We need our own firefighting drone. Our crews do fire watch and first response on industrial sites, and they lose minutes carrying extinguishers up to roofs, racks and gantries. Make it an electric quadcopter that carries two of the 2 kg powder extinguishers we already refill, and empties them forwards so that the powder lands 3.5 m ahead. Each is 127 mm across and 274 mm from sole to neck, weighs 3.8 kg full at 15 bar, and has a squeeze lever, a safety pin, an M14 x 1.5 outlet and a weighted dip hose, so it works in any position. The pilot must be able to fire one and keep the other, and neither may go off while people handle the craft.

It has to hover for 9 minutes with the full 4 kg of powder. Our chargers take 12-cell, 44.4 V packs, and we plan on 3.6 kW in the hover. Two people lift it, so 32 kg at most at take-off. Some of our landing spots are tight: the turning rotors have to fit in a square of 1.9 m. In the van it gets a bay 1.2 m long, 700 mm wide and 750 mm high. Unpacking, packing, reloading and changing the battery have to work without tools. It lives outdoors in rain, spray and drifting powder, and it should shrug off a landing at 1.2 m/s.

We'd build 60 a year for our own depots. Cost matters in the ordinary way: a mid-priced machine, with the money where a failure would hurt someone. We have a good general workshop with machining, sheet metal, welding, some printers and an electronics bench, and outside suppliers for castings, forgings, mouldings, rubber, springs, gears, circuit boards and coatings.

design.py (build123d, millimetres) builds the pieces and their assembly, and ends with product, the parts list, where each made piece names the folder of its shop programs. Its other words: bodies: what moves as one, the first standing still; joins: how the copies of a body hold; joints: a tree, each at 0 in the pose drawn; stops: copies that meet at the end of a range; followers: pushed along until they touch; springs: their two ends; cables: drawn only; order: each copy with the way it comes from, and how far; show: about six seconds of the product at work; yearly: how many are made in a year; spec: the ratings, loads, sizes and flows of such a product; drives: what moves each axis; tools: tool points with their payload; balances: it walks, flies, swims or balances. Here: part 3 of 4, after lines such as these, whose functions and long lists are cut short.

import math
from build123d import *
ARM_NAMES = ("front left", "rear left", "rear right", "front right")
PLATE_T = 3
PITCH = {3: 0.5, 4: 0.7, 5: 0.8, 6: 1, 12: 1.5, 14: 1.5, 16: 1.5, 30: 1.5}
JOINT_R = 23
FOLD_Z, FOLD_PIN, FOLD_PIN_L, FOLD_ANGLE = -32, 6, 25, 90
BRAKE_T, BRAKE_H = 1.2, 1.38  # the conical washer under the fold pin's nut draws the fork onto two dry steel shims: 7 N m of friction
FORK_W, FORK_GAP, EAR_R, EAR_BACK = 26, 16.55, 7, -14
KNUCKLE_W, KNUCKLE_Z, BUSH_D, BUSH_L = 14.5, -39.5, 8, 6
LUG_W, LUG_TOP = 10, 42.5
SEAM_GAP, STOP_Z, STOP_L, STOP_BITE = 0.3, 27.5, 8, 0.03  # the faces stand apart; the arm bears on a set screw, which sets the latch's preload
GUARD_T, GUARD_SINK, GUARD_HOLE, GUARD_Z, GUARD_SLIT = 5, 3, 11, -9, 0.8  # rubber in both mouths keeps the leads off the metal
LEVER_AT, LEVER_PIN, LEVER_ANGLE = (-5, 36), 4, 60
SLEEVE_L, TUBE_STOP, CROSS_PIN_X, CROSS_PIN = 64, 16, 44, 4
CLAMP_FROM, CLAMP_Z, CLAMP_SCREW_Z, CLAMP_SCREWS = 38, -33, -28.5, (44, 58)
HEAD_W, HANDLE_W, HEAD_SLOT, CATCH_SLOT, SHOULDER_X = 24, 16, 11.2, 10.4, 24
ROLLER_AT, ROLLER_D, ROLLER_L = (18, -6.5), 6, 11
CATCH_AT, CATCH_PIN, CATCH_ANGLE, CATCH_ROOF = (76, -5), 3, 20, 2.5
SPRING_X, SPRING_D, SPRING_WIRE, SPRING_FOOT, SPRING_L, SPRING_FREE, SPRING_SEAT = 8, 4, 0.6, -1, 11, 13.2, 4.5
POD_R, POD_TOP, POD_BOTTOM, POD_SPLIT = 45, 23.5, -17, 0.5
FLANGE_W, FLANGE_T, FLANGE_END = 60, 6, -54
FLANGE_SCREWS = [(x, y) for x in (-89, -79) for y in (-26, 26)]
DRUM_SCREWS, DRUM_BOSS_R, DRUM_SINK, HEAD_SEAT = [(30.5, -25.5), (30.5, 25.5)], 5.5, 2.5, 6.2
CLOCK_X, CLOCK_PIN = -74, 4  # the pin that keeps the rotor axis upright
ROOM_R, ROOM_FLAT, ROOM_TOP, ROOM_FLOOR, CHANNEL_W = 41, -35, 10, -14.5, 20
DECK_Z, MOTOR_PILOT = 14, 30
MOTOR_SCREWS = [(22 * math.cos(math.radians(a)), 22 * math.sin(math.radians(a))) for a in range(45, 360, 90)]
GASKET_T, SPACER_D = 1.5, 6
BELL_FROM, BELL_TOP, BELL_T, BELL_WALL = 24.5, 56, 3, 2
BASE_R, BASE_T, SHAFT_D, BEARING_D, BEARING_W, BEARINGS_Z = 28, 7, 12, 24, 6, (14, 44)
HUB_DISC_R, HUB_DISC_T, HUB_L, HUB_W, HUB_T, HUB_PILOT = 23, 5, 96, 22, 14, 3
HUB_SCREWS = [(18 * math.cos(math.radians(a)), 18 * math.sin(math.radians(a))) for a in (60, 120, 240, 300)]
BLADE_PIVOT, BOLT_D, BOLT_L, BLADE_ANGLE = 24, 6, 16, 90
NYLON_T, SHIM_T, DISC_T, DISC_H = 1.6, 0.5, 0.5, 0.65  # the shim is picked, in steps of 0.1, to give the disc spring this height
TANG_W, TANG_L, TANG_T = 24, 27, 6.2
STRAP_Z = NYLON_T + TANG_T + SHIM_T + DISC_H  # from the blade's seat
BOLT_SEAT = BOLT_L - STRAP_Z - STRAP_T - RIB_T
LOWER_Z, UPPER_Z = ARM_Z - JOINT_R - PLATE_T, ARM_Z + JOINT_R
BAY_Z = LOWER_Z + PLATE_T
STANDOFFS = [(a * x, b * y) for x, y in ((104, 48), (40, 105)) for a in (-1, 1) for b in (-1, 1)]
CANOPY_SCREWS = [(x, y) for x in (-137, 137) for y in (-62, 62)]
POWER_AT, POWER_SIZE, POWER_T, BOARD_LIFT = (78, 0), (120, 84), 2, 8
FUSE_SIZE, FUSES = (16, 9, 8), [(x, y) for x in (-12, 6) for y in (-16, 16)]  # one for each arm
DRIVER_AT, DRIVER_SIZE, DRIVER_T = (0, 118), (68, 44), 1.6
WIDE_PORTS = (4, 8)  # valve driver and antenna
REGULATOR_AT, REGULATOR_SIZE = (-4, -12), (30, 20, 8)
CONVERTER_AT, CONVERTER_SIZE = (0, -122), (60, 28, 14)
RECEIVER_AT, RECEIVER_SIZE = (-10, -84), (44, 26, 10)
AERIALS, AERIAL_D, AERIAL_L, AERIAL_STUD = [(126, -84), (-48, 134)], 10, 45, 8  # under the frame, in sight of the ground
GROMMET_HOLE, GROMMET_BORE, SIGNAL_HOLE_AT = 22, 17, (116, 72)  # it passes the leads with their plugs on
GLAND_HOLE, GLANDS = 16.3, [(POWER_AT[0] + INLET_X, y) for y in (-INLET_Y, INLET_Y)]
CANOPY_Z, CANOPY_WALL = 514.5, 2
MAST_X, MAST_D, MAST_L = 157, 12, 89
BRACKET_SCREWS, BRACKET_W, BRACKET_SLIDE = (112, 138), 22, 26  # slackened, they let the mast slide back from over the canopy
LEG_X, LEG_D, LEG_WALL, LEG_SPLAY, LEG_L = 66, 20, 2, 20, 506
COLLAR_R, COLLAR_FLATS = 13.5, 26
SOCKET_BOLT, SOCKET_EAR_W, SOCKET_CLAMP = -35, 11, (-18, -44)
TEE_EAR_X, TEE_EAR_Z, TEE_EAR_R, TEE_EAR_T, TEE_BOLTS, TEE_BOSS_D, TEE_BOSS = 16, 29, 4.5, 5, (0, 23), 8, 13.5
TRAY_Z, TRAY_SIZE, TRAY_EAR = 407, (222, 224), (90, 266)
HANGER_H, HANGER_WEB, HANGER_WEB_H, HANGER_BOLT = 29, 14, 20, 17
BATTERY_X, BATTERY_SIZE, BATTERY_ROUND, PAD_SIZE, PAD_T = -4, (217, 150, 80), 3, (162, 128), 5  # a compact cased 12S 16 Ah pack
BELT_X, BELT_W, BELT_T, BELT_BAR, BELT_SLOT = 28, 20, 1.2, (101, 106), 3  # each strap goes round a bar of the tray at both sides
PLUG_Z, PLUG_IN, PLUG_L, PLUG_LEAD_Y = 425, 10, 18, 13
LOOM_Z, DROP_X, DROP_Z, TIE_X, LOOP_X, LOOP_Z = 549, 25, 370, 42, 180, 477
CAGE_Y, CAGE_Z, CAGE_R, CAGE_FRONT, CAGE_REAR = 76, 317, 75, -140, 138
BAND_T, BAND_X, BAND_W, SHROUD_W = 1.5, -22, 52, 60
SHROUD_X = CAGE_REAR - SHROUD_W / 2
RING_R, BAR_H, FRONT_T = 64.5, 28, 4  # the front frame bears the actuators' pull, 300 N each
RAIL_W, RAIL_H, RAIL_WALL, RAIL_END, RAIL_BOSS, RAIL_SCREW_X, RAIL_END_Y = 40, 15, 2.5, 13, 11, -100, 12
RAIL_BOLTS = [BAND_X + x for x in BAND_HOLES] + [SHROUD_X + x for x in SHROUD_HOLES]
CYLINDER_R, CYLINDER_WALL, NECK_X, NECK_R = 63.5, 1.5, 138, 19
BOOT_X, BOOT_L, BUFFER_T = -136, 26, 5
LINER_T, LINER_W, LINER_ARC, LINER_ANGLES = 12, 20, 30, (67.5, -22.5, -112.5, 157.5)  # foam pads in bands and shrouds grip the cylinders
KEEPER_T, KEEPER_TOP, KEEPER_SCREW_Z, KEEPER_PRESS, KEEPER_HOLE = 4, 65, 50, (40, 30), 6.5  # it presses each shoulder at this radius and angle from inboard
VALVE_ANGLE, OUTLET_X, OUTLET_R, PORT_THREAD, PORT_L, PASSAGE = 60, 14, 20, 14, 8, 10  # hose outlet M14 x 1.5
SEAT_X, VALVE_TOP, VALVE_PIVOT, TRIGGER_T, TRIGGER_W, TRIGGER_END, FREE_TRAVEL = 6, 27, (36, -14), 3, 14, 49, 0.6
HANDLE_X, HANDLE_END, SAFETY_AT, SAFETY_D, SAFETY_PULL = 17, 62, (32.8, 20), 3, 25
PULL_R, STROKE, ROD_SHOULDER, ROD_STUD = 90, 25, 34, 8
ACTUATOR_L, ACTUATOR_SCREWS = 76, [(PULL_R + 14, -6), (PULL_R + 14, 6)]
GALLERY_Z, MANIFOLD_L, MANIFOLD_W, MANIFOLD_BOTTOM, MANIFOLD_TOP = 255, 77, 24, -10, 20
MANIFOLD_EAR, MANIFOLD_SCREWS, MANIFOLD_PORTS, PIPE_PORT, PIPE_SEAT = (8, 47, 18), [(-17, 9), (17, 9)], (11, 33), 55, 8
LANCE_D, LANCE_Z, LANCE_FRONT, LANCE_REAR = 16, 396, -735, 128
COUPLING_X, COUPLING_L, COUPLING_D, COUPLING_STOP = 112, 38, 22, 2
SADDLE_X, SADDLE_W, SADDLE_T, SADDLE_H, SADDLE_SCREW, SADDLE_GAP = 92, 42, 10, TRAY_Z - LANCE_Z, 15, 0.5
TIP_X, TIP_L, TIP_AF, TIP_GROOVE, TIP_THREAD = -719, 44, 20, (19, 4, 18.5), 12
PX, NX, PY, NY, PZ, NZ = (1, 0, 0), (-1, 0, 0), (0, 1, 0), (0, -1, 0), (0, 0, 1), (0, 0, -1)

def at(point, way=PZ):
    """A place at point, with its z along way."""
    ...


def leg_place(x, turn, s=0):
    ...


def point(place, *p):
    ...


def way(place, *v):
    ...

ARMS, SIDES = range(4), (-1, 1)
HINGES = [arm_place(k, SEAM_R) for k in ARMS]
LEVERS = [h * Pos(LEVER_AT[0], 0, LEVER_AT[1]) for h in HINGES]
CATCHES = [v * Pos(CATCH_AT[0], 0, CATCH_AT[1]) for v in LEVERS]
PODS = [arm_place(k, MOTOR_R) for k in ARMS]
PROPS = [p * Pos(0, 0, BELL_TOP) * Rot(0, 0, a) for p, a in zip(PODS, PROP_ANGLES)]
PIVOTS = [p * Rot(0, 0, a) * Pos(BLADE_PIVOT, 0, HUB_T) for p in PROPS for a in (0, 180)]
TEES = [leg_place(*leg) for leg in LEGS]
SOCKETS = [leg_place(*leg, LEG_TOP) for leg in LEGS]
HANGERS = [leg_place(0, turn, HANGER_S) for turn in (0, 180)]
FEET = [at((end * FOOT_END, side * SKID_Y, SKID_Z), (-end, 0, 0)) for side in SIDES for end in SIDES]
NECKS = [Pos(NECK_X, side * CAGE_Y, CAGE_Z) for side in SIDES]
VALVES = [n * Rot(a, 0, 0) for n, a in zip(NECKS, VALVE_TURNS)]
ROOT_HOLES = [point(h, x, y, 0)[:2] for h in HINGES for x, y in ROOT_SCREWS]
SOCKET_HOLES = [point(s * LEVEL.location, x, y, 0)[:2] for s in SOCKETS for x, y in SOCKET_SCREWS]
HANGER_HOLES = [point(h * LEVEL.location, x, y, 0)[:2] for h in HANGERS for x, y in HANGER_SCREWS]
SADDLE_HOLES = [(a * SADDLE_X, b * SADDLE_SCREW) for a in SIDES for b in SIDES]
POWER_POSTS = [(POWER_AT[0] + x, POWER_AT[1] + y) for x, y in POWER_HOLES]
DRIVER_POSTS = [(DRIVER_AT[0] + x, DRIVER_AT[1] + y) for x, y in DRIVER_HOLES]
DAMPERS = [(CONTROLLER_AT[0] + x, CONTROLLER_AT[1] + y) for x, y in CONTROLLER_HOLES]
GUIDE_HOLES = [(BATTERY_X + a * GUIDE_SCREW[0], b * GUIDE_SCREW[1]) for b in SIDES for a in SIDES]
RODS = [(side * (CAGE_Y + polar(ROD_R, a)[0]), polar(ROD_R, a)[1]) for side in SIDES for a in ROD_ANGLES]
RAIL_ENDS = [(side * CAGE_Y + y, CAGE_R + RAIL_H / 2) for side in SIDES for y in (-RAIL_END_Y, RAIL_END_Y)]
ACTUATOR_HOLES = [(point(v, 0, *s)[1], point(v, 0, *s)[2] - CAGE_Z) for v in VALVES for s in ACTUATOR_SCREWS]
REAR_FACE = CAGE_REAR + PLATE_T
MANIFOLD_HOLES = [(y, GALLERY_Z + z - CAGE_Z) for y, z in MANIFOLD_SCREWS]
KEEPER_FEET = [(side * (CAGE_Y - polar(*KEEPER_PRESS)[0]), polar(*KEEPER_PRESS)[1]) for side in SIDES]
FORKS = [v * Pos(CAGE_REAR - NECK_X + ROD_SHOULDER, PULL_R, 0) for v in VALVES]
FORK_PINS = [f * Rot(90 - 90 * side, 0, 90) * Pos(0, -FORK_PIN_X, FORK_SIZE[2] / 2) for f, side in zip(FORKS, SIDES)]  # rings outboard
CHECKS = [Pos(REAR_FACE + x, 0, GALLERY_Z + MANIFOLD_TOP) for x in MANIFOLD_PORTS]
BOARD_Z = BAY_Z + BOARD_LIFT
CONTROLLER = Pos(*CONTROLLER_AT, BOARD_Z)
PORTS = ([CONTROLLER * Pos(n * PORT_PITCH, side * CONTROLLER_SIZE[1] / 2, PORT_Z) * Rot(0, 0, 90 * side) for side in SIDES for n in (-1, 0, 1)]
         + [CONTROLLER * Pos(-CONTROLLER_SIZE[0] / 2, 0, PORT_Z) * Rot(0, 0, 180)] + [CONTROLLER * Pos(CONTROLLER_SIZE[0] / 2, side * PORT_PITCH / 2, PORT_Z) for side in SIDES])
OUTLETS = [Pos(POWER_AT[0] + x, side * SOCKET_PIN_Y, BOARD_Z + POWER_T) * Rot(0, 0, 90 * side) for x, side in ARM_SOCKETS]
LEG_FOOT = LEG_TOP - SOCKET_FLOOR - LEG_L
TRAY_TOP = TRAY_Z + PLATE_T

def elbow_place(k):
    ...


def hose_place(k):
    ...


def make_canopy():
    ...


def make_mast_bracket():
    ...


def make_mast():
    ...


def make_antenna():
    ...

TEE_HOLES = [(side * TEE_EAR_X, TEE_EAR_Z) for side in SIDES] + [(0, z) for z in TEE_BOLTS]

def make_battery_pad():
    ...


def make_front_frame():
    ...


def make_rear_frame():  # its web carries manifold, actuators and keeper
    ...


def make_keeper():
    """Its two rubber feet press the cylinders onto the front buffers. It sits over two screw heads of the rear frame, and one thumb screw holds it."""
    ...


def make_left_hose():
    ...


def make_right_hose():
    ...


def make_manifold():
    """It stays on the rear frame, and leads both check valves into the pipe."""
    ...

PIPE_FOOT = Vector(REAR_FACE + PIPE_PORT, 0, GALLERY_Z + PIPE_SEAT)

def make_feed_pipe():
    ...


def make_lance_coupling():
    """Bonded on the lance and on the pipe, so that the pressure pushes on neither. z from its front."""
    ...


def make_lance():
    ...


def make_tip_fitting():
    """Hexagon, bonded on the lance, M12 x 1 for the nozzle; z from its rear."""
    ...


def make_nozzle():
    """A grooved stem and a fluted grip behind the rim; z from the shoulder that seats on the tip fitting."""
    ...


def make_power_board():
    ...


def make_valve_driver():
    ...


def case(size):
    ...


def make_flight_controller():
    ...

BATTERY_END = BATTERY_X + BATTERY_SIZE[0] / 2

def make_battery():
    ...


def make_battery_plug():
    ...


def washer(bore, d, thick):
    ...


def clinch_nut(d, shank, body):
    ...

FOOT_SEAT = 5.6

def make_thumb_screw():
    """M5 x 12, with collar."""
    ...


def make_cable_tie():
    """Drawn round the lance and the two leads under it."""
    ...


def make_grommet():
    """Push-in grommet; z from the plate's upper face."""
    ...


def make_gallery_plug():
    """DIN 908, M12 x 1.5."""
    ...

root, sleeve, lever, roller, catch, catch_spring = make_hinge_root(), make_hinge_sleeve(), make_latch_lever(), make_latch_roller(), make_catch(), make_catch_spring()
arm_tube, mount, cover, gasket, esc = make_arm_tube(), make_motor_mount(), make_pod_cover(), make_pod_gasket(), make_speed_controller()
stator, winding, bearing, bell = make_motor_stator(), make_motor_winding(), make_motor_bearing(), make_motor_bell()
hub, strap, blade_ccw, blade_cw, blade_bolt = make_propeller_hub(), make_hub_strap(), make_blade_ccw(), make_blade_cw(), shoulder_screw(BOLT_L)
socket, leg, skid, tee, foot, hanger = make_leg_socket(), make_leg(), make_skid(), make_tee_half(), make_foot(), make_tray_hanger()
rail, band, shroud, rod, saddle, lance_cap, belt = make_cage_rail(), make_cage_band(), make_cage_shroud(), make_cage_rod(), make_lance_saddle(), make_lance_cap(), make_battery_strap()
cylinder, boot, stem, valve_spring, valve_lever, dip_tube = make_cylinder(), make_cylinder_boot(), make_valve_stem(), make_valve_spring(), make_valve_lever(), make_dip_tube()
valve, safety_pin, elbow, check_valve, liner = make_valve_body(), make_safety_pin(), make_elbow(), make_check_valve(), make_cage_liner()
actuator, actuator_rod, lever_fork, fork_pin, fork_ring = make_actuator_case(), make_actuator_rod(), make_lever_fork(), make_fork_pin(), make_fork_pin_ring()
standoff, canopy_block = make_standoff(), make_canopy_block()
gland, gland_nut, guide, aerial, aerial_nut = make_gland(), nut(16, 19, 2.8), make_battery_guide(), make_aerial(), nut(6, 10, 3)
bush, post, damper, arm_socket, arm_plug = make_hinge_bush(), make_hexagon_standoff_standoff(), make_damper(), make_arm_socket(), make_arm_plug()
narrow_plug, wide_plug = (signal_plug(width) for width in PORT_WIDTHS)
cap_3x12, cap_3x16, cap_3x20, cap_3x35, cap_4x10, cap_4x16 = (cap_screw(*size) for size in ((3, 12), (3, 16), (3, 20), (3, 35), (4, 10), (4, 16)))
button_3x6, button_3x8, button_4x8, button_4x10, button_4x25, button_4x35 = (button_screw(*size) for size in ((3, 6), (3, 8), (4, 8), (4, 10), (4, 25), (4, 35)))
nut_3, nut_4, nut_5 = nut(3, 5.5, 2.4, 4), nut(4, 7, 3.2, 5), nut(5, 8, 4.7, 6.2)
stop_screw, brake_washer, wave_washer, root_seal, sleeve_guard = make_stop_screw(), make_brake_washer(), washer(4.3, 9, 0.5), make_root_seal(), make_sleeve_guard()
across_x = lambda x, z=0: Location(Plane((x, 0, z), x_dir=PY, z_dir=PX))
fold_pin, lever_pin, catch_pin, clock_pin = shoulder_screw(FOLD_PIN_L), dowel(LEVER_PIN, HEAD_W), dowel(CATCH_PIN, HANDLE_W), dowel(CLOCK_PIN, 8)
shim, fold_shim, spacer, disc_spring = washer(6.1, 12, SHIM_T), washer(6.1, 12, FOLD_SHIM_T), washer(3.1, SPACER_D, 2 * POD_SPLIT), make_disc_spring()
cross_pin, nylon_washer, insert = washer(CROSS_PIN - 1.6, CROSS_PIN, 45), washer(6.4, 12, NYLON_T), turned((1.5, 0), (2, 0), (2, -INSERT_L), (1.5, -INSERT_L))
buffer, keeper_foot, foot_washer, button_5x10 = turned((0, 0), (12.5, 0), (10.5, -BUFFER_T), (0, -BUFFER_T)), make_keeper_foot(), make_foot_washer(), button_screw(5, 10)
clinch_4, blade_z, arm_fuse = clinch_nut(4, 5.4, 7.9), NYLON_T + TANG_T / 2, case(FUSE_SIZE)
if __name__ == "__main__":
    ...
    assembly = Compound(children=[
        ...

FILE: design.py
        *[at((x, y, z), up) * button_3x8 for z, up in ((LOWER_Z, NZ), (UPPER_Z + PLATE_T, PZ)) for x, y in STANDOFFS],  # Standoff screw
        *[at((x, y, z), up) * button_4x10 for z, up in ((LOWER_Z, NZ), (UPPER_Z + PLATE_T, PZ)) for x, y in ROOT_HOLES],  # Root screw with thread lock
        Pos(0, 0, CANOPY_Z) * make_canopy(),  # Canopy-1
        *[Pos(x, y, BAY_Z) * Rot(0, 0, 180 * (x < 0)) * canopy_block for x, y in CANOPY_SCREWS],  # Canopy block
        *[at((x, y, BAY_Z), NZ) * insert for x, y in CANOPY_SCREWS],  # Canopy insert
        *[at((x, y, LOWER_Z), NZ) * button_3x8 for x, y in CANOPY_SCREWS],  # Canopy screw
        Pos(MAST_X, 0, LOWER_Z - PLATE_T) * make_mast_bracket(),  # Mast bracket-1
        *[at((x, 0, LOWER_Z - PLATE_T), NZ) * button_3x6 for x in BRACKET_SCREWS],  # Bracket screw
        Pos(MAST_X, 0, LOWER_Z) * make_mast(),  # Mast-1
        at((MAST_X, 0, LOWER_Z - PLATE_T), NZ) * washer(4.3, 12, 1),  # Mast washer-1
        at((MAST_X, 0, LOWER_Z - PLATE_T - 1), NZ) * button_4x10,  # Mast screw with thread lock-1
        Pos(MAST_X, 0, LOWER_Z + MAST_L) * make_antenna(),  # Satellite antenna-1

        *[h * root for h in HINGES],  # Hinge root
        *[h * sleeve for h in HINGES],  # Hinge sleeve
        *[h * at((0, FOLD_PIN_L - FORK_W / 2, FOLD_Z), NY) * fold_pin for h in HINGES],  # Fold pin
        *[h * at((0, FORK_W / 2, FOLD_Z), PY) * brake_washer for h in HINGES],  # Fold spring washer
        *[h * at((0, FORK_W / 2 + BRAKE_H, FOLD_Z), PY) * nut_5 for h in HINGES],  # Fold nut
        *[h * at((STOP_BITE, 0, STOP_Z), PX) * stop_screw for h in HINGES],  # Stop screw with thread lock
        *[h * across_x(-GUARD_SINK - GUARD_T) * root_seal for h in HINGES],  # Root seal
        *[h * across_x(GUARD_SINK) * sleeve_guard for h in HINGES],  # Sleeve guard
        *[h * at((0, side * KNUCKLE_W / 2, FOLD_Z), (0, side, 0)) * bush for h in HINGES for side in SIDES],  # Hinge bush
        *[h * at((0, side * KNUCKLE_W / 2, FOLD_Z), (0, side, 0)) * fold_shim for h in HINGES for side in SIDES],  # Fold shim
        *[h * at((x, KNUCKLE_W / 2, CLAMP_SCREW_Z), PY) * cap_3x12 for h in HINGES for x in CLAMP_SCREWS],  # Sleeve screw
        *[h * at((CROSS_PIN_X, -22.5, 0), PY) * cross_pin for h in HINGES],  # Cross pin
        *[v * lever for v in LEVERS],  # Latch lever
        *[v * at((0, -HEAD_W / 2, 0), PY) * lever_pin for v in LEVERS],  # Lever pin
        *[v * at((0, side * LUG_W / 2, 0), (0, side, 0)) * wave_washer for v in LEVERS for side in SIDES],  # Wave washer
        *[v * at((ROLLER_AT[0], -HEAD_W / 2, ROLLER_AT[1]), PY) * lever_pin for v in LEVERS],  # Roller pin
        *[v * at((ROLLER_AT[0], -ROLLER_L / 2, ROLLER_AT[1]), PY) * roller for v in LEVERS],  # Latch roller
        *[c * catch for c in CATCHES],  # Catch
        *[c * at((0, -HANDLE_W / 2, 0), PY) * catch_pin for c in CATCHES],  # Catch pin
        *[c * Pos(SPRING_X, 0, SPRING_FOOT) * catch_spring for c in CATCHES],  # Catch spring
        *[h * Pos(TUBE_STOP, 0, 0) * arm_tube for h in HINGES],  # Arm tube

        *[p * mount for p in PODS],  # Motor mount
        *[p * cover for p in PODS],  # Pod cover
        *[p * Pos(0, 0, -GASKET_T / 2) * gasket for p in PODS],  # Pod gasket
        *[p * Pos(x, y, -POD_SPLIT) * spacer for p in PODS for x, y in DRUM_SCREWS],  # Cover spacer
        *[p * Pos(CLOCK_X, 0, -JOINT_R) * clock_pin for p in PODS],  # Clock pin
        *[p * Pos(x, y, FLANGE_T) * cap_3x12 for p in PODS for x, y in FLANGE_SCREWS],  # Pod clamp screw
        *[p * at((x, y, POD_BOTTOM + DRUM_SINK), NZ) * cap_3x20 for p in PODS for x, y in DRUM_SCREWS],  # Pod cover screw
        *[p * Pos(0, 0, ROOM_FLOOR) * esc for p in PODS],  # Speed controller
        *[p * stator for p in PODS],  # Motor stator
        *[p * winding for p in PODS],  # Motor winding
        *[p * Pos(0, 0, z) * bearing for p in PODS for z in BEARINGS_Z],  # Motor bearing
        *[p * at((x, y, ROOM_TOP), NZ) * cap_4x10 for p in PODS for x, y in MOTOR_SCREWS],  # Motor screw with thread lock
        *[p * Pos(0, 0, -BELL_TOP) * bell for p in PROPS],  # Motor bell
        *[p * hub for p in PROPS],  # Rotor hub
        *[p * Pos(x, y, HUB_DISC_T) * cap_4x10 for p in PROPS for x, y in HUB_SCREWS],  # Hub screw with thread lock
        *[p * Pos(0, 0, HUB_T + STRAP_Z) * strap for p in PROPS],  # Hub strap
        *[p * nylon_washer for p in PIVOTS],  # Friction washer
        *[p * Pos(0, 0, NYLON_T + TANG_T) * shim for p in PIVOTS],  # Pivot shim
        *[p * Pos(0, 0, STRAP_Z - DISC_H) * disc_spring for p in PIVOTS],  # Disc spring
        *[p * Pos(0, 0, -BOLT_SEAT) * blade_bolt for p in PIVOTS],  # Pivot bolt with thread lock
        *[PIVOTS[n] * Pos(0, 0, blade_z) * blade_ccw for n in (0, 1, 4, 5)],  # Propeller blade CCW
        *[PIVOTS[n] * Pos(0, 0, blade_z) * blade_cw for n in (2, 3, 6, 7)],  # Propeller blade CW

        *[s * socket for s in SOCKETS],  # Leg socket
        *[Pos(x, y, BAY_Z) * button_4x10 for x, y in SOCKET_HOLES],  # Socket screw with thread lock
        *[s * at((SOCKET_CLAMP[0], -SOCKET_EAR_W / 2, SOCKET_CLAMP[1]), NY) * cap_3x12 for s in SOCKETS],  # Socket clamp screw
        *[s * at((0, -COLLAR_FLATS / 2, SOCKET_BOLT), NY) * button_4x35 for s in SOCKETS],  # Socket bolt
        *[s * at((0, COLLAR_FLATS / 2, SOCKET_BOLT), PY) * nut_4 for s in SOCKETS],  # Socket nut
        *[t * Pos(0, 0, LEG_FOOT) * leg for t in TEES],  # Leg tube
        *[leg_place(0, turn) * skid for turn in (0, 180)],  # Skid
        *[t * Rot(0, 0, a) * tee for t in TEES for a in (0, 180)],  # Tee half
        *[t * at((x, -TEE_EAR_T, z), NY) * cap_3x16 for t in TEES for x, z in TEE_HOLES[:2]],  # Tee screw

        *[t * at((x, -TEE_BOSS, z), NY) * cap_3x35 for t in TEES for x, z in TEE_HOLES[2:]],  # Tee bolt
        *[t * at((x, TEE_EAR_T if x else TEE_BOSS, z), PY) * nut_3 for t in TEES for x, z in TEE_HOLES],  # Tee nut
        *[f * foot for f in FEET],  # Skid foot
        *[h * hanger for h in HANGERS],  # Tray hanger
        *[h * at((x, -COLLAR_FLATS / 2, HANGER_BOLT), NY) * button_4x35 for h in HANGERS for x in (-LEG_X, LEG_X)],  # Hanger bolt
        *[h * at((x, COLLAR_FLATS / 2, HANGER_BOLT), PY) * nut_4 for h in HANGERS for x in (-LEG_X, LEG_X)],  # Hanger nut
        *[at((x, y, TRAY_Z), NZ) * button_4x10 for x, y in HANGER_HOLES],  # Tray screw with thread lock

        *[Pos(0, side * CAGE_Y, TRAY_Z - RAIL_H) * rail for side in SIDES],  # Cage rail
        *[Pos(RAIL_SCREW_X, side * CAGE_Y, TRAY_TOP) * button_4x10 for side in SIDES],  # Rail screw with thread lock
        *[Pos(BAND_X, side * CAGE_Y, CAGE_Z) * band for side in SIDES],  # Cage band
        *[Pos(SHROUD_X, side * CAGE_Y, CAGE_Z) * shroud for side in SIDES],  # Cage shroud
        *[Pos(0, side * CAGE_Y, 0) * across_x(x, CAGE_Z) * Rot(0, 0, 90 + side * (a - 90)) * liner for x in (BAND_X - LINER_W / 2, CAGE_REAR - SHROUD_W) for side in SIDES for a in LINER_ANGLES],  # Cage liner
        *[Pos(x, side * CAGE_Y, TRAY_TOP) * button_4x25 for side in SIDES for x in RAIL_BOLTS],  # Rail bolt
        *[at((x, side * CAGE_Y, CAGE_Z + math.sqrt((CAGE_R - BAND_T) ** 2 - 3.5 ** 2)), NZ) * nut_4 for side in SIDES for x in RAIL_BOLTS],  # Rail nut
        across_x(CAGE_FRONT - FRONT_T, CAGE_Z) * make_front_frame(),  # Front frame-1
        across_x(CAGE_REAR, CAGE_Z) * make_rear_frame(),  # Rear frame-1
        *[at((CAGE_FRONT, y, CAGE_Z + z), PX) * rod for y, z in RODS],  # Cage rod
        *[at((x, y, CAGE_Z + z), out) * button_3x8 for x, out in ((CAGE_FRONT - FRONT_T, NX), (REAR_FACE, PX)) for y, z in RAIL_ENDS + RODS],  # Cage screw
        *[at((CAGE_FRONT, side * CAGE_Y, CAGE_Z), NX) * buffer for side in SIDES],  # Cylinder buffer
        *[at((CAGE_REAR, y, CAGE_Z + z), NX) * clinch_4 for y, z in MANIFOLD_HOLES],  # Clinch nut
        at((CAGE_REAR, 0, CAGE_Z + KEEPER_SCREW_Z), NX) * clinch_nut(5, 6.4, 8.7),  # Keeper nut-1
        across_x(REAR_FACE, CAGE_Z) * make_keeper(),  # Keeper-1
        *[at((REAR_FACE, y, CAGE_Z + z), PX) * keeper_foot for y, z in KEEPER_FEET],  # Keeper foot
        *[at((REAR_FACE, y, CAGE_Z + z), PX) * foot_washer for y, z in KEEPER_FEET],  # Foot washer
        *[at((REAR_FACE - FOOT_SEAT, y, CAGE_Z + z), NX) * button_5x10 for y, z in KEEPER_FEET],  # Foot screw with thread lock
        at((REAR_FACE + KEEPER_T, 0, CAGE_Z + KEEPER_SCREW_Z), PX) * make_thumb_screw(),  # Thumb screw-1
        *[n * cylinder for n in NECKS],  # Extinguisher cylinder
        *[at((BOOT_X, side * CAGE_Y, CAGE_Z), PX) * boot for side in SIDES],  # Cylinder boot
        *[n * dip_tube for n in NECKS],  # Dip tube
        *[v * valve for v in VALVES],  # Valve body
        *[v * at((0, 0, 0), PX) * stem for v in VALVES],  # Valve stem
        *[v * at((-10, 0, 0), PX) * valve_spring for v in VALVES],  # Valve spring
        *[v * valve_lever for v in VALVES],  # Valve lever
        *[v * Pos(*SAFETY_AT, 0) * safety_pin for v in VALVES],  # Safety pin
        *[elbow_place(k) * elbow for k in range(2)],  # Outlet elbow
        hose_place(0) * make_left_hose(),  # Left hose-1
        hose_place(1) * make_right_hose(),  # Right hose-1
        *[c * check_valve for c in CHECKS],  # Check valve
        *[v * Pos(CAGE_REAR - NECK_X, PULL_R, 0) * actuator for v in VALVES],  # Actuator case
        *[v * Pos(CAGE_REAR - NECK_X, PULL_R, 0) * actuator_rod for v in VALVES],  # Actuator rod
        *[f * lever_fork for f in FORKS],  # Lever fork
        *[p * fork_pin for p in FORK_PINS],  # Fork pin
        *[p * fork_ring for p in FORK_PINS],  # Fork pin ring
        *[at((REAR_FACE, y, CAGE_Z + z), PX) * button_3x8 for y, z in ACTUATOR_HOLES],  # Actuator screw
        Pos(REAR_FACE, 0, GALLERY_Z) * make_manifold(),  # Manifold-1
        *[at((REAR_FACE + MANIFOLD_EAR[0], y, CAGE_Z + z), PX) * cap_4x16 for y, z in MANIFOLD_HOLES],  # Manifold screw
        at((REAR_FACE + MANIFOLD_L, 0, GALLERY_Z), PX) * washer(12.2, 17, 1.5),  # Sealing ring-1
        at((REAR_FACE + MANIFOLD_L + 1.5, 0, GALLERY_Z), PX) * make_gallery_plug(),  # Gallery plug-1
        Pos(PIPE_FOOT) * make_feed_pipe(),  # Feed pipe-1
        at((COUPLING_X, 0, LANCE_Z), PX) * make_lance_coupling(),  # Lance coupling-1
        at((LANCE_FRONT, 0, LANCE_Z), PX) * make_lance(),  # Lance-1
        *[Location(Plane((side * SADDLE_X - SADDLE_T / 2, 0, LANCE_Z), x_dir=PY, z_dir=PX)) * saddle for side in SIDES],  # Lance saddle
        *[Location(Plane((side * SADDLE_X - SADDLE_T / 2, 0, LANCE_Z), x_dir=NY, z_dir=PX)) * lance_cap for side in SIDES],  # Lance cap
        *[Pos(x, y, TRAY_TOP) * button_4x8 for x, y in SADDLE_HOLES],  # Saddle screw with thread lock
        *[at((x, y, LANCE_Z - SADDLE_H), NZ) * cap_4x16 for x, y in SADDLE_HOLES],  # Lance clamp screw
        Location(Plane((TIP_X, 0, LANCE_Z), x_dir=PZ, z_dir=NX)) * make_tip_fitting(),  # Tip fitting-1
        at((TIP_X - TIP_L, 0, LANCE_Z), NX) * make_nozzle(),  # Nozzle-1

        Pos(BATTERY_X, 0, TRAY_TOP) * make_battery_pad(),  # Battery pad-1
        Pos(BATTERY_X, 0, TRAY_TOP + PAD_T) * make_battery(),  # Battery-1
        *[Pos(side * BELT_X, 0, TRAY_Z) * belt for side in SIDES],  # Battery strap
        *[Pos(BATTERY_X, 0, TRAY_TOP) * Rot(0, 0, a) * guide for a in (180, 0)],  # Battery guide
        *[at((x, y, TRAY_TOP), NZ) * insert for x, y in GUIDE_HOLES],  # Guide insert
        *[at((x, y, TRAY_Z), NZ) * button_3x8 for x, y in GUIDE_HOLES],  # Guide screw
        Pos(BATTERY_END, 0, PLUG_Z) * make_battery_plug(),  # Battery plug-1
        Pos(*SIGNAL_HOLE_AT, BAY_Z) * make_grommet(),  # Grommet-1
        *[at((x, y, LOWER_Z), NZ) * gland for x, y in GLANDS],  # Cable gland
        *[Pos(x, y, BAY_Z) * gland_nut for x, y in GLANDS],  # Gland nut
        Location(Plane((TIE_X, 0, LANCE_Z), x_dir=PY, z_dir=PX)) * make_cable_tie(),  # Cable tie-1
        *[Pos(x, y, BAY_Z) * post for x, y in POWER_POSTS + DRIVER_POSTS],  # Board post
        *[at((x, y, LOWER_Z), NZ) * button_3x6 for x, y in POWER_POSTS + DRIVER_POSTS],  # Post screw
        Pos(*POWER_AT, BOARD_Z) * make_power_board(),  # Power board-1
        Pos(*DRIVER_AT, BOARD_Z) * make_valve_driver(),  # Valve driver-1
        *[Pos(x, y, BOARD_Z + t) * button_3x6 for posts, t in ((POWER_POSTS, POWER_T), (DRIVER_POSTS, DRIVER_T), (DAMPERS, 2)) for x, y in posts],  # Board screw
        *[o * arm_socket for o in OUTLETS],  # Arm socket
        *[Pos(POWER_AT[0] + x, POWER_AT[1] + y, BOARD_Z + POWER_T) * arm_fuse for x, y in FUSES],  # Arm fuse
        *[o * arm_plug for o in OUTLETS],  # Arm plug
        *[Pos(x, y, BAY_Z) * damper for x, y in DAMPERS],  # Controller damper
        CONTROLLER * make_flight_controller(),  # Flight controller-1
        *[port * narrow_plug for n, port in enumerate(PORTS) if n not in WIDE_PORTS],  # Signal plug
        *[PORTS[n] * wide_plug for n in WIDE_PORTS],  # Wide plug
        Pos(*REGULATOR_AT, BAY_Z) * case(REGULATOR_SIZE),  # Regulator-1
        Pos(*CONVERTER_AT, BAY_Z) * case(CONVERTER_SIZE),  # Valve converter-1
        Pos(*RECEIVER_AT, UPPER_Z + PLATE_T) * case(RECEIVER_SIZE),  # Radio receiver-1
        *[at((x, y, LOWER_Z), NZ) * aerial for x, y in AERIALS],  # Radio aerial
        *[Pos(x, y, BAY_Z) * aerial_nut for x, y in AERIALS],  # Aerial nut
    ])


# ================================================================ product
def some(name, first, last=None):
    return [f"{name}-{n}" for n in range(first, (last or first) + 1)]


def of(k, name, each=1):
    """The copies of a piece that belong to the k-th arm, leg or cylinder."""
    return some(name, k * each + 1, (k + 1) * each)


def one(k, name):
    return f"{name}-{k + 1}"


def blade_copy(n):
    return f"Propeller blade {'CW' if n // 2 % 2 else 'CCW'}-{n // 4 * 2 + n % 2 + 1}"


def made(folder, material, finish, **more):
    return {"folder": folder, "material": material, "finish": finish, **more}


def bought(name, material, finish, grams, **more):
    return {"bought": name, "material": material, "finish": finish, "grams": grams, **more}


def thread(male, d, start, end, pitch=None):
    return {"male": male, "d": d, "pitch": pitch or PITCH[d], "from": list(start), "to": list(end)}


def put(copies, source, travel, **more):
    return {"put": [copies] if isinstance(copies, str) else copies, "from": list(source), "travel": travel, **more}


AL61, AL75 = "aluminium 6061-T6", "aluminium 7075-T6"
BLACK, GRAPHITE, GREY = "#1c1c1e anodised", "#38383a anodised", "#505054 anodised"
MOTOR = "brushless outrunner motor 8124, 95 KV, 12S, 36 slots 40 poles, 3.6 N m, 5.8 N m peak, sensorless"
EXTINGUISHER = "stored-pressure extinguisher, 2 kg ABC powder, 15 bar, with squeeze valve, safety pin, gauge, hose outlet M14 x 1.5 and weighted dip hose"
ACTUATOR = "linear actuator 12 V 2 A, 3 A peak, 200 N, 25 mm/s, stroke 25, self-locking, with end switches and potentiometer"
DETENT_PIN, RUBBER_FOOT = "detent pin 5 x 20 with ring, stainless, 12 kN double shear", "rubber foot 25 x 20, screw hole M5, 14 kg"
VALVE_NAMES = ("left", "right")
black_screw, bright_screw = (lambda size: {"bought": size, "finish": "blackened steel"}), (lambda size: {"bought": size, "finish": "stainless steel"})

pieces = {
    "Tray": made("tray", AL61, BLACK), "Lower plate": made("lower_plate", AL61, BLACK), "Upper plate": made("upper_plate", AL61, BLACK), "Standoff": made("standoff", AL61, "#b01818 anodised"),
    "Canopy": made("canopy", "ASA", "#e60a0a plastic"), "Canopy block": made("canopy_block", "ASA", "#e60a0a plastic"),
    "Mast bracket": made("mast_bracket", AL61, BLACK), "Mast": made("mast", AL61, BLACK), "Battery guide": made("battery_guide", "PETG", "black plastic"),
    "Hinge root": made("hinge_root", AL75, GRAPHITE), "Hinge sleeve": made("hinge_sleeve", AL75, GRAPHITE), "Latch lever": made("latch_lever", AL75, GRAPHITE),
    "Latch roller": made("latch_roller", "stainless steel 303", "stainless steel"), "Catch": made("catch", AL75, GRAPHITE),
    "Catch spring": made("catch_spring", "stainless steel 304", "stainless steel"), "Arm tube": made("arm_tube", AL61, GREY),
    "Root seal": made("root_seal", "rubber EPDM", "black rubber"), "Sleeve guard": made("sleeve_guard", "rubber EPDM", "black rubber"),
    "Motor mount": made("motor_mount", AL61, BLACK), "Pod cover": made("pod_cover", AL61, BLACK), "Pod gasket": made("pod_gasket", "foam", "black foam"),
    "Rotor hub": made("rotor_hub", AL75, BLACK), "Hub strap": made("hub_strap", AL75, BLACK),
    "Leg socket": made("leg_socket", AL61, GRAPHITE), "Leg tube": made("leg_tube", AL75, GRAPHITE), "Skid": made("skid", AL75, GREY),
    "Tee half": made("tee_half", "aluminium A356", "#1c1c1e paint"), "Skid foot": made("skid_foot", "rubber EPDM", "#3c3c3c rubber"), "Tray hanger": made("tray_hanger", AL61, GRAPHITE),
    "Cage rail": made("cage_rail", AL61, GRAPHITE), "Cage band": made("cage_band", AL61, GRAPHITE), "Cage shroud": made("cage_shroud", AL61, GRAPHITE), "Cage rod": made("cage_rod", AL61, GRAPHITE),
    "Front frame": made("front_frame", AL61, GRAPHITE), "Rear frame": made("rear_frame", AL61, GRAPHITE), "Battery pad": made("battery_pad", "rubber EPDM", "black rubber"),
    "Cage liner": made("cage_liner", "foam", "black foam"), "Keeper": made("keeper", AL61, GRAPHITE), "Lever fork": made("lever_fork", AL61, BLACK),
    "Manifold": made("manifold", AL61, BLACK), "Feed pipe": made("feed_pipe", "stainless steel 304", "#d8d20a paint"), "Lance coupling": made("lance_coupling", AL61, BLACK),
    "Lance": made("lance", AL61, GREY), "Lance saddle": made("lance_saddle", AL61, BLACK), "Lance cap": made("lance_cap", AL61, BLACK),
    "Tip fitting": made("tip_fitting", "brass C360", "brass", threads=[thread(False, 12, (0, 0, TIP_L), (0, 0, TIP_L - TIP_THREAD - 2), 1)]),
    "Nozzle": made("nozzle", "stainless steel 303", "stainless steel", threads=[thread(True, 12, (0, 0, -2), (0, 0, -TIP_THREAD), 1)]),
    "Power board": made("power_board", "FR4", "green"), "Valve driver": made("valve_driver", "FR4", "green"),

    "Motor stator": bought(MOTOR, "steel", "dark grey paint", 395, threads=[thread(False, 4, (x, y, DECK_Z), (x, y, DECK_Z + BASE_T)) for x, y in MOTOR_SCREWS]),
    "Motor winding": bought(MOTOR, "copper", "copper", 185), "Motor bearing": bought(MOTOR, "bearing steel", "steel", 11),
    "Motor bell": bought(MOTOR, "steel", BLACK, 310, threads=[thread(False, 4, (x, y, BELL_TOP), (x, y, BELL_TOP - 5.5)) for x, y in HUB_SCREWS]),
    "Speed controller": bought("potted brushless motor driver (ESC) 12S, 80 A, 120 A peak, PWM and CAN", "aluminium", "aluminium", 110),
    "Propeller blade CCW": bought("folding propeller blade 33 x 10 inch, CCW", "carbon-filled nylon", "#404042 plastic", 92),
    "Propeller blade CW": bought("folding propeller blade 33 x 10 inch, CW", "carbon-filled nylon", "#404042 plastic", 92),
    "Pivot bolt with thread lock": bought("shoulder screw 6 x 16, M5, ISO 7379, 12.9, zinc flake ISO 10683", "alloy steel 12.9", "zinc flake steel", 7.3, threads=[thread(True, 5, (0, 0, -2.4), (0, 0, -9.5))]),
    "Friction washer": {"bought": "NYLON M6", "finish": "black plastic"}, "Pivot shim": bought("shim ring 6 x 12 x 0.5, stainless, DIN 988", "stainless steel", "stainless steel", 0.33),
    "Disc spring": bought("disc spring DIN 2093 B, 12.5 x 6.2 x 0.5, 293 N, stainless", "stainless spring steel", "stainless steel", 0.36, flexible=True),
    "Cover spacer": bought("shim ring 3 x 6 x 1, stainless, DIN 988", "stainless steel", "stainless steel", 0.17),
    "Hinge bush": bought("plain bush 6 x 8 x 6, plastic", "filled pa6 with solid lubricant", "dark grey plastic", 0.19),
    "Fold shim": bought("shim ring 6 x 12 x 1, stainless, DIN 988", "stainless steel", "stainless steel", 0.66),
    "Fold pin": bought("shoulder screw 6 x 25, M5, ISO 7379, 12.9, zinc flake ISO 10683", "alloy steel 12.9", "#2a2a2c zinc flake steel", 9.3, threads=[thread(True, 5, (0, 0, -2.4), (0, 0, -9.5))]),
    "Fold spring washer": bought("conical spring washer DIN 6796 M5, 5.3 x 11 x 1.2, 1.55 high when free", "spring steel", "blackened steel", 0.7),
    "Wave washer": bright_screw("DIN137 M4"), "Stop screw with thread lock": bright_screw("ISO4026 M5x8"), "Fold nut": black_screw("ISO7040 M5"),
    "Lever pin": bright_screw("ISO2338 4x24"), "Roller pin": bright_screw("ISO2338 4x24"), "Catch pin": bright_screw("ISO2338 3x16"), "Clock pin": bright_screw("ISO2338 4x8"),
    "Cross pin": bought("slotted spring pin ISO 8752 4 x 45, heavy duty, stainless", "stainless spring steel", "blackened steel", 2.7),
    "Extinguisher cylinder": bought(EXTINGUISHER, "steel", "#d80808 paint", 1400, threads=[thread(False, 30, (0, 0, 0), (-13, 0, 0))]), "Cylinder boot": bought(EXTINGUISHER, "PP", "#d8d20a plastic", 45), "Dip tube": bought(EXTINGUISHER, "PP", "white plastic", 10),
    "Valve body": bought(EXTINGUISHER, "brass", "brass", 270, threads=[thread(True, 30, (0, 0, 0), (-13, 0, 0)), thread(False, PORT_THREAD, (OUTLET_X, -OUTLET_R, 0), (OUTLET_X, PORT_L + 2 - OUTLET_R, 0))]),
    "Valve stem": bought(EXTINGUISHER, "brass", "brass", 10), "Safety pin": bought(EXTINGUISHER, "stainless steel", "stainless steel", 3),
    "Valve spring": bought(EXTINGUISHER, "stainless steel", "stainless steel", 2), "Valve lever": bought(EXTINGUISHER, "stainless steel", "stainless steel", 42),
    "Actuator case": bought(ACTUATOR, "aluminium", "black plastic", 115, threads=[thread(False, 3, (0, y - PULL_R, z), (-7, y - PULL_R, z)) for y, z in ACTUATOR_SCREWS]),
    "Actuator rod": bought(ACTUATOR, "stainless steel", "stainless steel", 25, threads=[thread(True, 4, (ROD_SHOULDER, 0, 0), (ROD_SHOULDER + ROD_STUD, 0, 0))]),
    "Fork pin": bought(DETENT_PIN, "stainless steel 304", "stainless steel", 5.5), "Fork pin ring": bought(DETENT_PIN, "stainless steel 304", "stainless steel", 0.89),
    "Outlet elbow": bought("all-metal push-in elbow M14 x 1.5 with FKM seal, 12 mm tube, swivelling, 20 bar", "brass", "nickel", 55, threads=[thread(True, PORT_THREAD, (0, 0, 0), (0, 0, -PORT_L))]),
    "Check valve": bought("all-metal push-in check valve M14 x 1.5 with FKM seal, 12 mm tube, flow toward the thread, 20 bar", "brass", "nickel", 50, threads=[thread(True, PORT_THREAD, (0, 0, 0), (0, 0, -PORT_L))]),
    **{name: bought("soft polyamide tube 12 x 9, 27 bar, cut to length and heat-set to its bend", "PA12", "black plastic", 8, flexible=True) for name in ("Left hose", "Right hose")},
    "Cylinder buffer": {"bought": "FOOT 25x5"}, "Keeper foot": bought(RUBBER_FOOT, "rubber", "black rubber", 8.7), "Foot washer": bought(RUBBER_FOOT, "zinc steel", "zinc steel", 0.8),
    "Thumb screw": bought("knurled thumb screw M5 x 12, with collar, head 20 x 11.5, with locking patch", "stainless steel 303", "stainless steel", 15.7, threads=[thread(True, 5, (0, 0, 0), (0, 0, -12))]),
    "Gallery plug": bought("screw plug DIN908 M12x1.5, steel, hexagon socket 6", "mild steel S235", "zinc steel", 13.4, threads=[thread(True, 12, (0, 0, -2.25), (0, 0, -12))]),
    "Sealing ring": bought("sealing ring DIN 7603 A 12 x 17 x 1.5, aluminium", "aluminium", "aluminium", 0.5),
    "Battery": bought("lithium polymer battery 12S 44.4 V 16 Ah, 20 C, in a hard case, with protection board, fuse and thermistor", "lithium polymer", "#101012 plastic", 4700),
    "Battery plug": bought("anti-spark battery plug QS12, keyed, 250 A, for 6 AWG", "PA6", "black plastic", 45),
    "Battery strap": bought("hook-and-loop battery strap 20 x 500", "webbing", "black fabric", 12, flexible=True),
    "Arm fuse": bought("soldered board fuse 80 A, 75 V DC", "ceramic", "white plastic", 4),
    "Arm socket": bought("board socket XT60PW, 60 A", "PA6", "yellow plastic", 4), "Arm plug": bought("cable plug XT60, 60 A", "PA6", "yellow plastic", 4),
    "Flight controller": bought("flight controller module 5 V 2.5 W, with gyros, accelerometers and barometer", "aluminium", "grey plastic", 75),
    "Signal plug": bought("keyed signal plug JST GH, 5 ways", "PA6", "white plastic", 0.3), "Wide plug": bought("keyed signal plug JST GH, 10 ways", "PA6", "white plastic", 0.5),
    "Regulator": bought("potted DC-DC converter module, 60 V in, 5 V 3 A out", "aluminium", "aluminium", 12),
    "Valve converter": bought("potted DC-DC converter module, 60 V in, 12 V 10 A out, current-limited", "aluminium", "aluminium", 55),
    "Radio aerial": bought("stub aerial 2.4 GHz, 45 long, on a bulkhead socket M6 with coaxial lead", "TPU", "black plastic", 8, threads=[thread(True, 6, (0, 0, 0), (0, 0, -AERIAL_STUD))]),
    "Radio receiver": bought("radio receiver and telemetry module 2.4 GHz, two aerial sockets, 5 V 1 W", "ABS", "black plastic", 18),
    "Satellite antenna": bought("GNSS antenna module with compass and arming button, 5 V 0.5 W, with a keyed mast socket", "ASA", "white plastic", 48),
    "Controller damper": bought("anti-vibration standoff M3 x 8, Shore A 50", "silicone", "blue rubber", 1, threads=[thread(True, 3, (0, 0, 0), (0, 0, -4)), thread(False, 3, (0, 0, BOARD_LIFT), (0, 0, BOARD_LIFT - 5))]),
    "Board post": bought("hexagon standoff M3 x 8, female-female, 5.5 across flats, brass", "brass", "nickel", 1.41, threads=[thread(False, 3, (0, 0, 0), (0, 0, BOARD_LIFT))]),
    "Cable gland": {"bought": "GLAND M16", "finish": "black plastic"}, "Cable tie": bought("cable tie 2.5 x 100, nylon, 80 N", "PA6", "black plastic", 0.3, flexible=True),
    "Gland nut": bought("hex lock nut M16x1.5, 19 across flats, 2.8 high", "brass", "nickel", 3.1, threads=[thread(False, 16, (0, 0, 0), (0, 0, 2.8))]),
    "Grommet": bought("push-in grommet with a conical lip, hole 22, bore 17, plate 3", "rubber EPDM", "black rubber", 1.8),
    "Canopy insert": {"bought": "INSERT M3x6"}, "Guide insert": {"bought": "INSERT M3x6"}, "Clinch nut": {"bought": "CLINCH M4"}, "Keeper nut": {"bought": "CLINCH M5"}, "Aerial nut": bright_screw("ISO4035 M6"),
    "Mast washer": bought("large or penny washer ISO7093 M4, 12 x 1, zinc steel", "mild steel", "zinc steel", 0.77),
    **{name: black_screw(size) for size, names in {
        "ISO7380 M3x6": ("Bracket screw", "Board screw", "Post screw"), "ISO7380 M3x8": ("Standoff screw", "Canopy screw", "Cage screw", "Actuator screw", "Guide screw"),
        "ISO7380 M4x10": ("Root screw with thread lock", "Socket screw with thread lock", "Tray screw with thread lock", "Rail screw with thread lock", "Mast screw with thread lock"), "ISO7380 M4x25": ("Rail bolt",), "ISO7380 M4x35": ("Hanger bolt",), "ISO7380 M4x8": ("Saddle screw with thread lock",),
        "ISO4762 M3x12": ("Sleeve screw", "Pod clamp screw"), "ISO4762 M3x20": ("Pod cover screw",),
        "ISO4762 M4x10": ("Motor screw with thread lock", "Hub screw with thread lock"), "ISO4762 M4x16": ("Manifold screw", "Lance clamp screw"),
        "ISO10511 M3": ("Tee nut",), "ISO10511 M4": ("Socket nut", "Hanger nut", "Rail nut"), "ISO7380 M5x10": ("Foot screw with thread lock",)}.items() for name in names},
    "Socket bolt": bright_screw("ISO7380 M4x35"), "Socket clamp screw": bright_screw("ISO4762 M3x12"), "Tee screw": bright_screw("ISO4762 M3x16"), "Tee bolt": bright_screw("ISO4762 M3x35"),
}

bodies, joins, joints, stops, springs, followers, drives = {"frame": []}, [], [], [], [], [], []
for k, name in enumerate(ARM_NAMES):
    across, arm, rotor = way(HINGES[k], *PY), f"{name} arm", f"{name} rotor"
    back = tuple(-c for c in across)
    bodies[arm] = [c for piece, each in (("Hinge sleeve", 1), ("Hinge bush", 2), ("Sleeve guard", 1), ("Sleeve screw", 2), ("Cross pin", 1), ("Arm tube", 1), ("Motor mount", 1), ("Pod cover", 1), ("Pod gasket", 1), ("Cover spacer", 2), ("Clock pin", 1),
                                         ("Pod clamp screw", 4), ("Pod cover screw", 2), ("Speed controller", 1), ("Motor stator", 1), ("Motor winding", 1), ("Motor bearing", 2),
                                         ("Motor screw with thread lock", 4)) for c in of(k, piece, each)]
    bodies[f"{name} latch"] = [one(k, piece) for piece in ("Latch lever", "Roller pin", "Latch roller", "Catch pin")]
    bodies[f"{name} catch"] = of(k, "Catch")
    bodies[rotor] = [c for piece, each in (("Motor bell", 1), ("Rotor hub", 1), ("Hub screw with thread lock", 4), ("Hub strap", 1), ("Friction washer", 2), ("Pivot shim", 2), ("Disc spring", 2),
                                           ("Pivot bolt with thread lock", 2)) for c in of(k, piece, each)]
    joints += [
        {"name": f"{name} latch", "type": "hinge", "on": "frame", "moves": f"{name} latch", "at": point(LEVERS[k], 0, 0, 0), "axis": back, "range": [0, LEVER_ANGLE],
         "after": {f"{name} catch": CATCH_ANGLE}, "holds_by": [one(k, "Catch"), one(k, "Hinge sleeve")]},
        {"name": f"{name} catch", "type": "hinge", "on": f"{name} latch", "moves": f"{name} catch", "at": point(CATCHES[k], 0, 0, 0), "axis": back, "range": [0, CATCH_ANGLE]},
        {"name": f"{name} fold", "type": "hinge", "on": "frame", "moves": arm, "at": point(HINGES[k], 0, 0, FOLD_Z), "axis": across, "range": [0, FOLD_ANGLE],
         "after": {f"{name} catch": CATCH_ANGLE, f"{name} latch": LEVER_ANGLE}, "holds_by": [one(k, "Latch roller"), one(k, "Hinge sleeve")]},
        {"name": rotor, "type": "hinge", "on": arm, "moves": rotor, "at": point(PROPS[k], 0, 0, 0), "axis": NZ if k % 2 else PZ}]
    stops += [{"joint": f"{name} fold", "at": end, "between": [one(k, "Hinge sleeve"), one(k, piece)]} for end, piece in ((0, "Stop screw with thread lock"), (FOLD_ANGLE, "Hinge root"))]
    stops += [{"joint": f"{name} latch", "at": end, "between": [one(k, "Latch lever"), one(k, piece)]} for end, piece in ((0, "Hinge sleeve"), (LEVER_ANGLE, "Hinge root"))]
    stops += [{"joint": f"{name} catch", "at": end, "between": [one(k, "Catch"), one(k, "Latch lever")]} for end in (0, CATCH_ANGLE)]
    springs.append({"copy": one(k, "Catch spring"), "from": [f"{name} catch", point(CATCHES[k], SPRING_X, 0, SPRING_FOOT)], "to": [f"{name} latch", point(CATCHES[k], SPRING_X, 0, SPRING_FOOT + SPRING_L)]})
    drives.append({"joint": rotor, "by": [one(k, "Motor stator"), one(k, "Motor bell")], "rated": 3.6, "peak": 5.8, "speed": 3650 * 6, "brake": False})
    for n in (2 * k, 2 * k + 1):
        blade = f"{name} blade {n % 2 + 1}"
        bodies[blade] = [blade_copy(n)]
        joints.append({"name": blade, "type": "hinge", "on": rotor, "moves": blade, "at": point(PIVOTS[n], 0, 0, NYLON_T + TANG_T / 2), "axis": PZ, "range": [-BLADE_ANGLE, BLADE_ANGLE],
                       "holds_by": [one(n, "Pivot shim"), blade_copy(n)]})
        stops += [{"joint": blade, "at": side * BLADE_ANGLE, "between": [blade_copy(n), one(k, "Rotor hub")]} for side in SIDES]
    joins += [[one(k, a), one(k, b), how] for a, b, how in (
        ("Lever pin", "Hinge root", "glue"), ("Roller pin", "Latch lever", "glue"), ("Catch pin", "Latch lever", "glue"), ("Root seal", "Hinge root", "glue"), ("Sleeve guard", "Hinge sleeve", "glue"),
        ("Cross pin", "Hinge sleeve", "press"), ("Hinge sleeve", "Arm tube", "clamp"), ("Clock pin", "Pod cover", "press"), ("Motor mount", "Arm tube", "clamp"), ("Pod cover", "Arm tube", "clamp"),
        ("Speed controller", "Pod cover", "glue"), ("Leg socket", "Leg tube", "clamp"), ("Arm plug", "Arm socket", "press"), ("Canopy insert", "Canopy block", "press"))]  # the insert is set hot, and the plug is held by its contacts
    joins += [[c, one(k, "Hinge sleeve"), "press"] for c in of(k, "Hinge bush", 2)]
    joins += [[one(k, "Canopy block"), "Canopy-1", "glue"], [one(k, "Arm socket"), "Power board-1", "solder"], [one(k, "Arm fuse"), "Power board-1", "solder"], [one(k, "Skid foot"), one(k // 2, "Skid"), "press"]]
for k, name in enumerate(VALVE_NAMES):
    v, pull, lever_body, stem_body, safety = VALVES[k], f"{name} actuator", f"{name} valve lever", f"{name} valve stem", f"{name} safety pin"
    bodies.update({pull: [one(k, piece) for piece in ("Actuator rod", "Lever fork", "Fork pin", "Fork pin ring")], lever_body: of(k, "Valve lever"), stem_body: of(k, "Valve stem"), safety: of(k, "Safety pin")})
    joints += [{"name": safety, "type": "slide", "on": "frame", "moves": safety, "at": point(v, *SAFETY_AT, 0), "axis": way(v, *PZ), "range": [0, SAFETY_PULL], "loose": True},
               {"name": pull, "type": "slide", "on": "frame", "moves": pull, "at": point(v, 0, PULL_R, 0), "axis": NX, "range": [0, STROKE], "after": {safety: SAFETY_PULL}},
               {"name": lever_body, "type": "hinge", "on": "frame", "moves": lever_body, "at": point(v, *VALVE_PIVOT, 0), "axis": way(v, *PZ), "range": [0, 13]},
               {"name": stem_body, "type": "slide", "on": "frame", "moves": stem_body, "at": point(v, VALVE_TOP, 0, 0), "axis": NX, "range": [0, 3]}]
    followers += [{"joint": lever_body, "between": [one(k, "Valve lever"), one(k, "Fork pin")], "toward": -1}, {"joint": stem_body, "between": [one(k, "Valve stem"), one(k, "Valve lever")], "toward": -1}]
    springs.append({"copy": one(k, "Valve spring"), "from": ["frame", point(v, -10, 0, 0)], "to": [stem_body, point(v, SEAT_X - 4, 0, 0)]})
    drives.append({"joint": pull, "by": [one(k, "Actuator case"), one(k, "Actuator rod")], "rated": 200, "peak": 300, "speed": 25, "brake": True})
    joins += [[one(k, "Cylinder buffer"), "Front frame-1", "glue"], [one(k, "Clinch nut"), "Rear frame-1", "press"], [one(k, "Battery strap"), "Battery-1", "tie"],
              [one(k, "Dip tube"), one(k, "Valve body"), "press"], [one(k, "Lance saddle"), "Lance-1", "clamp"], [one(k, "Lance cap"), "Lance-1", "clamp"]]  # the strap closes by hook and loop
    joins += [[f"{name.title()} hose-1", one(k, piece), "press"] for piece in ("Outlet elbow", "Check valve")]  # a toothed collet holds each end
    joins += [[one(k, "Fork pin"), one(k, "Lever fork"), "snap"]]
    joins += [[c, one(k, hoop_name), "glue"] for n, hoop_name in enumerate(("Cage band", "Cage shroud")) for c in of(2 * n + k, "Cage liner", len(LINER_ANGLES))]
joins += [["Lance-1", "Lance coupling-1", "glue"], ["Lance-1", "Tip fitting-1", "glue"], ["Feed pipe-1", "Manifold-1", "glue"], ["Feed pipe-1", "Lance coupling-1", "glue"],
          ["Keeper nut-1", "Rear frame-1", "press"], ["Battery pad-1", "Tray-1", "glue"],
          ["Mast-1", "Satellite antenna-1", "glue"], ["Regulator-1", "Lower plate-1", "glue"], ["Valve converter-1", "Lower plate-1", "glue"], ["Radio receiver-1", "Upper plate-1", "glue"], ["Battery plug-1", "Battery-1", "press"]]  # the modules stick on foam tape
PLUGS = [one(WIDE_PORTS.index(n), "Wide plug") if n in WIDE_PORTS else one(n - sum(wide < n for wide in WIDE_PORTS), "Signal plug") for n in range(len(PORTS))]
joins += [[c, "Flight controller-1", "press"] for c in PLUGS]  # contacts and latch hold each plug
joins += [[c, one(k, "Battery guide"), "press"] for k in range(2) for c in of(k, "Guide insert", 2)]
joins += [["Grommet-1", "Lower plate-1", "snap"], ["Cable tie-1", "Lance-1", "tie"]]


# ---------------------------------------------------------------- order of assembly
# Every thread in metal that has no nylon ring, the nozzle's too, gets medium thread lock; the canopy's screws go in dry.
# Each fold nut is drawn up until the unlatched arm just stays level; each stop screw is set, with the arm folded, until the lever goes over centre with 30 N.
def arm_steps(k):
    h = HINGES[k]
    out, across, back = way(h, *PX), way(h, *PY), way(h, *NY)
    return [put(of(k, "Hinge sleeve"), PZ, 0), put(of(k, "Hinge bush", 2)[0], back, 10), put(of(k, "Hinge bush", 2)[1], across, 10), put(of(k, "Sleeve guard"), way(h, *NX), 20),
            put(of(k, "Arm tube"), out, 60), put(of(k, "Cross pin"), across, 50), put(of(k, "Sleeve screw", 2), across, 15),
            {"group": f"cover {k + 1}", "steps": [put(of(k, "Pod cover"), PZ, 0), put(of(k, "Clock pin"), PZ, 30), put(of(k, "Speed controller"), PZ, 25), put(of(k, "Pod gasket"), PZ, 10),
                                                  put(of(k, "Cover spacer", 2), PZ, 10)]},
            put(f"@cover {k + 1}", NZ, 30),
            {"group": f"motor {k + 1}", "steps": [put(of(k, "Motor mount"), PZ, 0), put(of(k, "Motor stator") + of(k, "Motor winding") + of(k, "Motor bearing", 2) + of(k, "Motor bell"), PZ, 20),
                                                  put(of(k, "Motor screw with thread lock", 4), NZ, 25)]},
            put(f"@motor {k + 1}", PZ, 30), put(of(k, "Pod clamp screw", 4), PZ, 30), put(of(k, "Pod cover screw", 2), NZ, 30),
            {"group": f"root {k + 1}", "steps": [put(of(k, "Hinge root"), PZ, 0), put(of(k, "Root seal"), out, 20), put(of(k, "Stop screw with thread lock"), out, 12)]},
            put(f"@root {k + 1}", way(h, *NX), 25), put(of(k, "Fold shim", 2), NZ, 15), put(of(k, "Fold pin"), back, 40), put(of(k, "Fold spring washer"), across, 12), put(of(k, "Fold nut"), across, 12),
            {"group": f"lever {k + 1}", "steps": [put(of(k, "Latch lever"), PZ, 0), put(of(k, "Latch roller"), NZ, 15), put(of(k, "Roller pin"), across, 30), put(of(k, "Catch spring"), NZ, 20),
                                                  put(of(k, "Catch"), NZ, 20), put(of(k, "Catch pin"), across, 20)]},
            {"put": [f"@lever {k + 1}"], "path": [way(h, 3.5, 0, 0), (0, 0, 30)]}, put(of(k, "Wave washer", 2), way(h, *NX), 20), put(of(k, "Lever pin"), across, 30)]

def gear_steps(n):
    """One side of the landing gear."""
    t, legs = TEES[2 * n], (2 * n, 2 * n + 1)
    up, down, inward, outward = way(t, *PZ), way(t, *NZ), way(t, *PY), way(t, *NY)
    return [put(of(n, "Leg tube", 2), down, 130), put(of(n, "Hanger bolt", 2), outward, 40), put(of(n, "Hanger nut", 2), inward, 12),
            put(of(n, "Leg socket", 2), up, 45), put(of(n, "Socket bolt", 2), outward, 40), put(of(n, "Socket nut", 2), inward, 12), put(of(n, "Socket clamp screw", 2), outward, 15),
            put([of(k, "Tee half", 2)[1] for k in legs], inward, 15), put(of(n, "Skid"), outward, 15), put([of(k, "Tee half", 2)[0] for k in legs], outward, 15),
            put(of(n, "Tee screw", 4) + of(n, "Tee bolt", 4), outward, 40), put(of(n, "Tee nut", 8), inward, 12), put(one(2 * n, "Skid foot"), NX, 60), put(one(2 * n + 1, "Skid foot"), PX, 60)]


def prop_steps(k):
    """The propeller is built on its back: its bolts stand on their heads and locate each layer."""
    return [{"group": f"propeller {k + 1}", "steps": [
                put(of(k, "Hub strap"), PZ, 0), put(of(k, "Pivot bolt with thread lock", 2), PZ, 30), put(of(k, "Disc spring", 2), NZ, 25), put(of(k, "Pivot shim", 2), NZ, 25),
                put([blade_copy(2 * k), blade_copy(2 * k + 1)], NZ, 25), put(of(k, "Friction washer", 2), NZ, 20), put(of(k, "Rotor hub"), NZ, 25)]},
            put(f"@propeller {k + 1}", PZ, 10), put(of(k, "Hub screw with thread lock", 4), PZ, 30)]


def extinguisher(k):
    return [one(k, piece) for piece in ("Extinguisher cylinder", "Cylinder boot", "Dip tube", "Valve body", "Valve stem", "Valve spring", "Valve lever", "Safety pin")]


order = [
    {"put": ["Tray-1"]}, put(some("Tray hanger", 1, 2), PZ, 10), put(some("Tray screw with thread lock", 1, 6), NZ, 15),
    {"group": "lance", "steps": [{"put": ["Lance-1"]}, put("Tip fitting-1", NX, 25), put("Nozzle-1", NX, 20), put("Lance coupling-1", PX, 25)]},
    put(some("Lance saddle", 1, 2), NZ, 10), put(some("Saddle screw with thread lock", 1, 4), PZ, 15), put("@lance", NZ, 20), put(some("Lance cap", 1, 2), NZ, 15), put(some("Lance clamp screw", 1, 4), NZ, 20),
    put(some("Cage rail", 1, 2), NZ, 10), put(some("Rail screw with thread lock", 1, 2), PZ, 15), put(some("Cage band", 1, 2) + some("Cage shroud", 1, 2), NZ, 20), put(some("Rail bolt", 1, 8), PZ, 30), put(some("Rail nut", 1, 8), NZ, 12),
    put(some("Cage liner", 1, 16), NX, 40),
    {"group": "cage front", "steps": [{"put": ["Front frame-1"]}, put(some("Cylinder buffer", 1, 2), PX, 10), put(some("Cage rod", 1, 10), PX, 10), put(some("Cage screw", 5, 14), NX, 12)]},
    put("@cage front", NX, 300), put(some("Cage screw", 1, 4), NX, 12),
    {"group": "cage rear", "steps": [{"put": ["Rear frame-1"]}, put(some("Clinch nut", 1, 2) + ["Keeper nut-1"], NX, 10), *[put([one(k, "Actuator case"), one(k, "Actuator rod")], NX, 55) for k in range(2)],
                                     put(some("Actuator screw", 1, 4), PX, 12), put(some("Lever fork", 1, 2), PX, 12)]},
    put("@cage rear", PX, 90), put(some("Cage screw", 15, 28), PX, 12), put("Battery pad-1", PZ, 10),
    *gear_steps(0), *gear_steps(1),
    *[step for k in range(2) for step in ({"group": f"guide {k + 1}", "steps": [put(of(k, "Battery guide"), PZ, 0), put(of(k, "Guide insert", 2), NZ, 10)]}, {"put": [f"@guide {k + 1}"], "path": [(0, 0, 10), (0, -30 * SIDES[k], 0), (-300, 0, 0)]})], put(some("Guide screw", 1, 4), NZ, 10),
    {"group": "airframe", "steps": [
        {"put": ["Lower plate-1"]}, put("Grommet-1", PZ, 10), put(some("Cable gland", 1, 2), NZ, 12), put(some("Gland nut", 1, 2), PZ, 10), put(some("Radio aerial", 1, 2), NZ, 12), put(some("Aerial nut", 1, 2), PZ, 10),
        put(some("Standoff", 1, 8) + some("Board post", 1, 8), PZ, 10), put(some("Standoff screw", 1, 8) + some("Post screw", 1, 8), NZ, 12),
        *[step for k in ARMS for step in ({"group": f"arm {k + 1}", "steps": arm_steps(k)}, put(f"@arm {k + 1}", PZ, 40), put(of(k, "Root screw with thread lock", 4), NZ, 15))]]},
    put("@airframe", PZ, 30), put(some("Socket screw with thread lock", 1, 16), PZ, 15),
    put(some("Controller damper", 1, 4), PZ, 10),
    {"group": "power", "steps": [{"put": ["Power board-1"]}, put(some("Arm socket", 1, 4) + some("Arm fuse", 1, 4), PZ, 10)]},
    put("@power", PZ, 60), put(["Valve driver-1", "Flight controller-1", "Regulator-1", "Valve converter-1"], PZ, 60), put(some("Board screw", 1, 12), PZ, 30),  # the battery's leads go through the glands before their plug is fitted
    {"group": "mast", "steps": [{"put": ["Mast bracket-1"]}, put("Mast-1", PZ, 20), put("Mast washer-1", NZ, 10), put("Mast screw with thread lock-1", NZ, 15), put("Satellite antenna-1", PZ, 15)]},
    put("@mast", PX, 100), put(some("Bracket screw", 1, 2), NZ, 10),
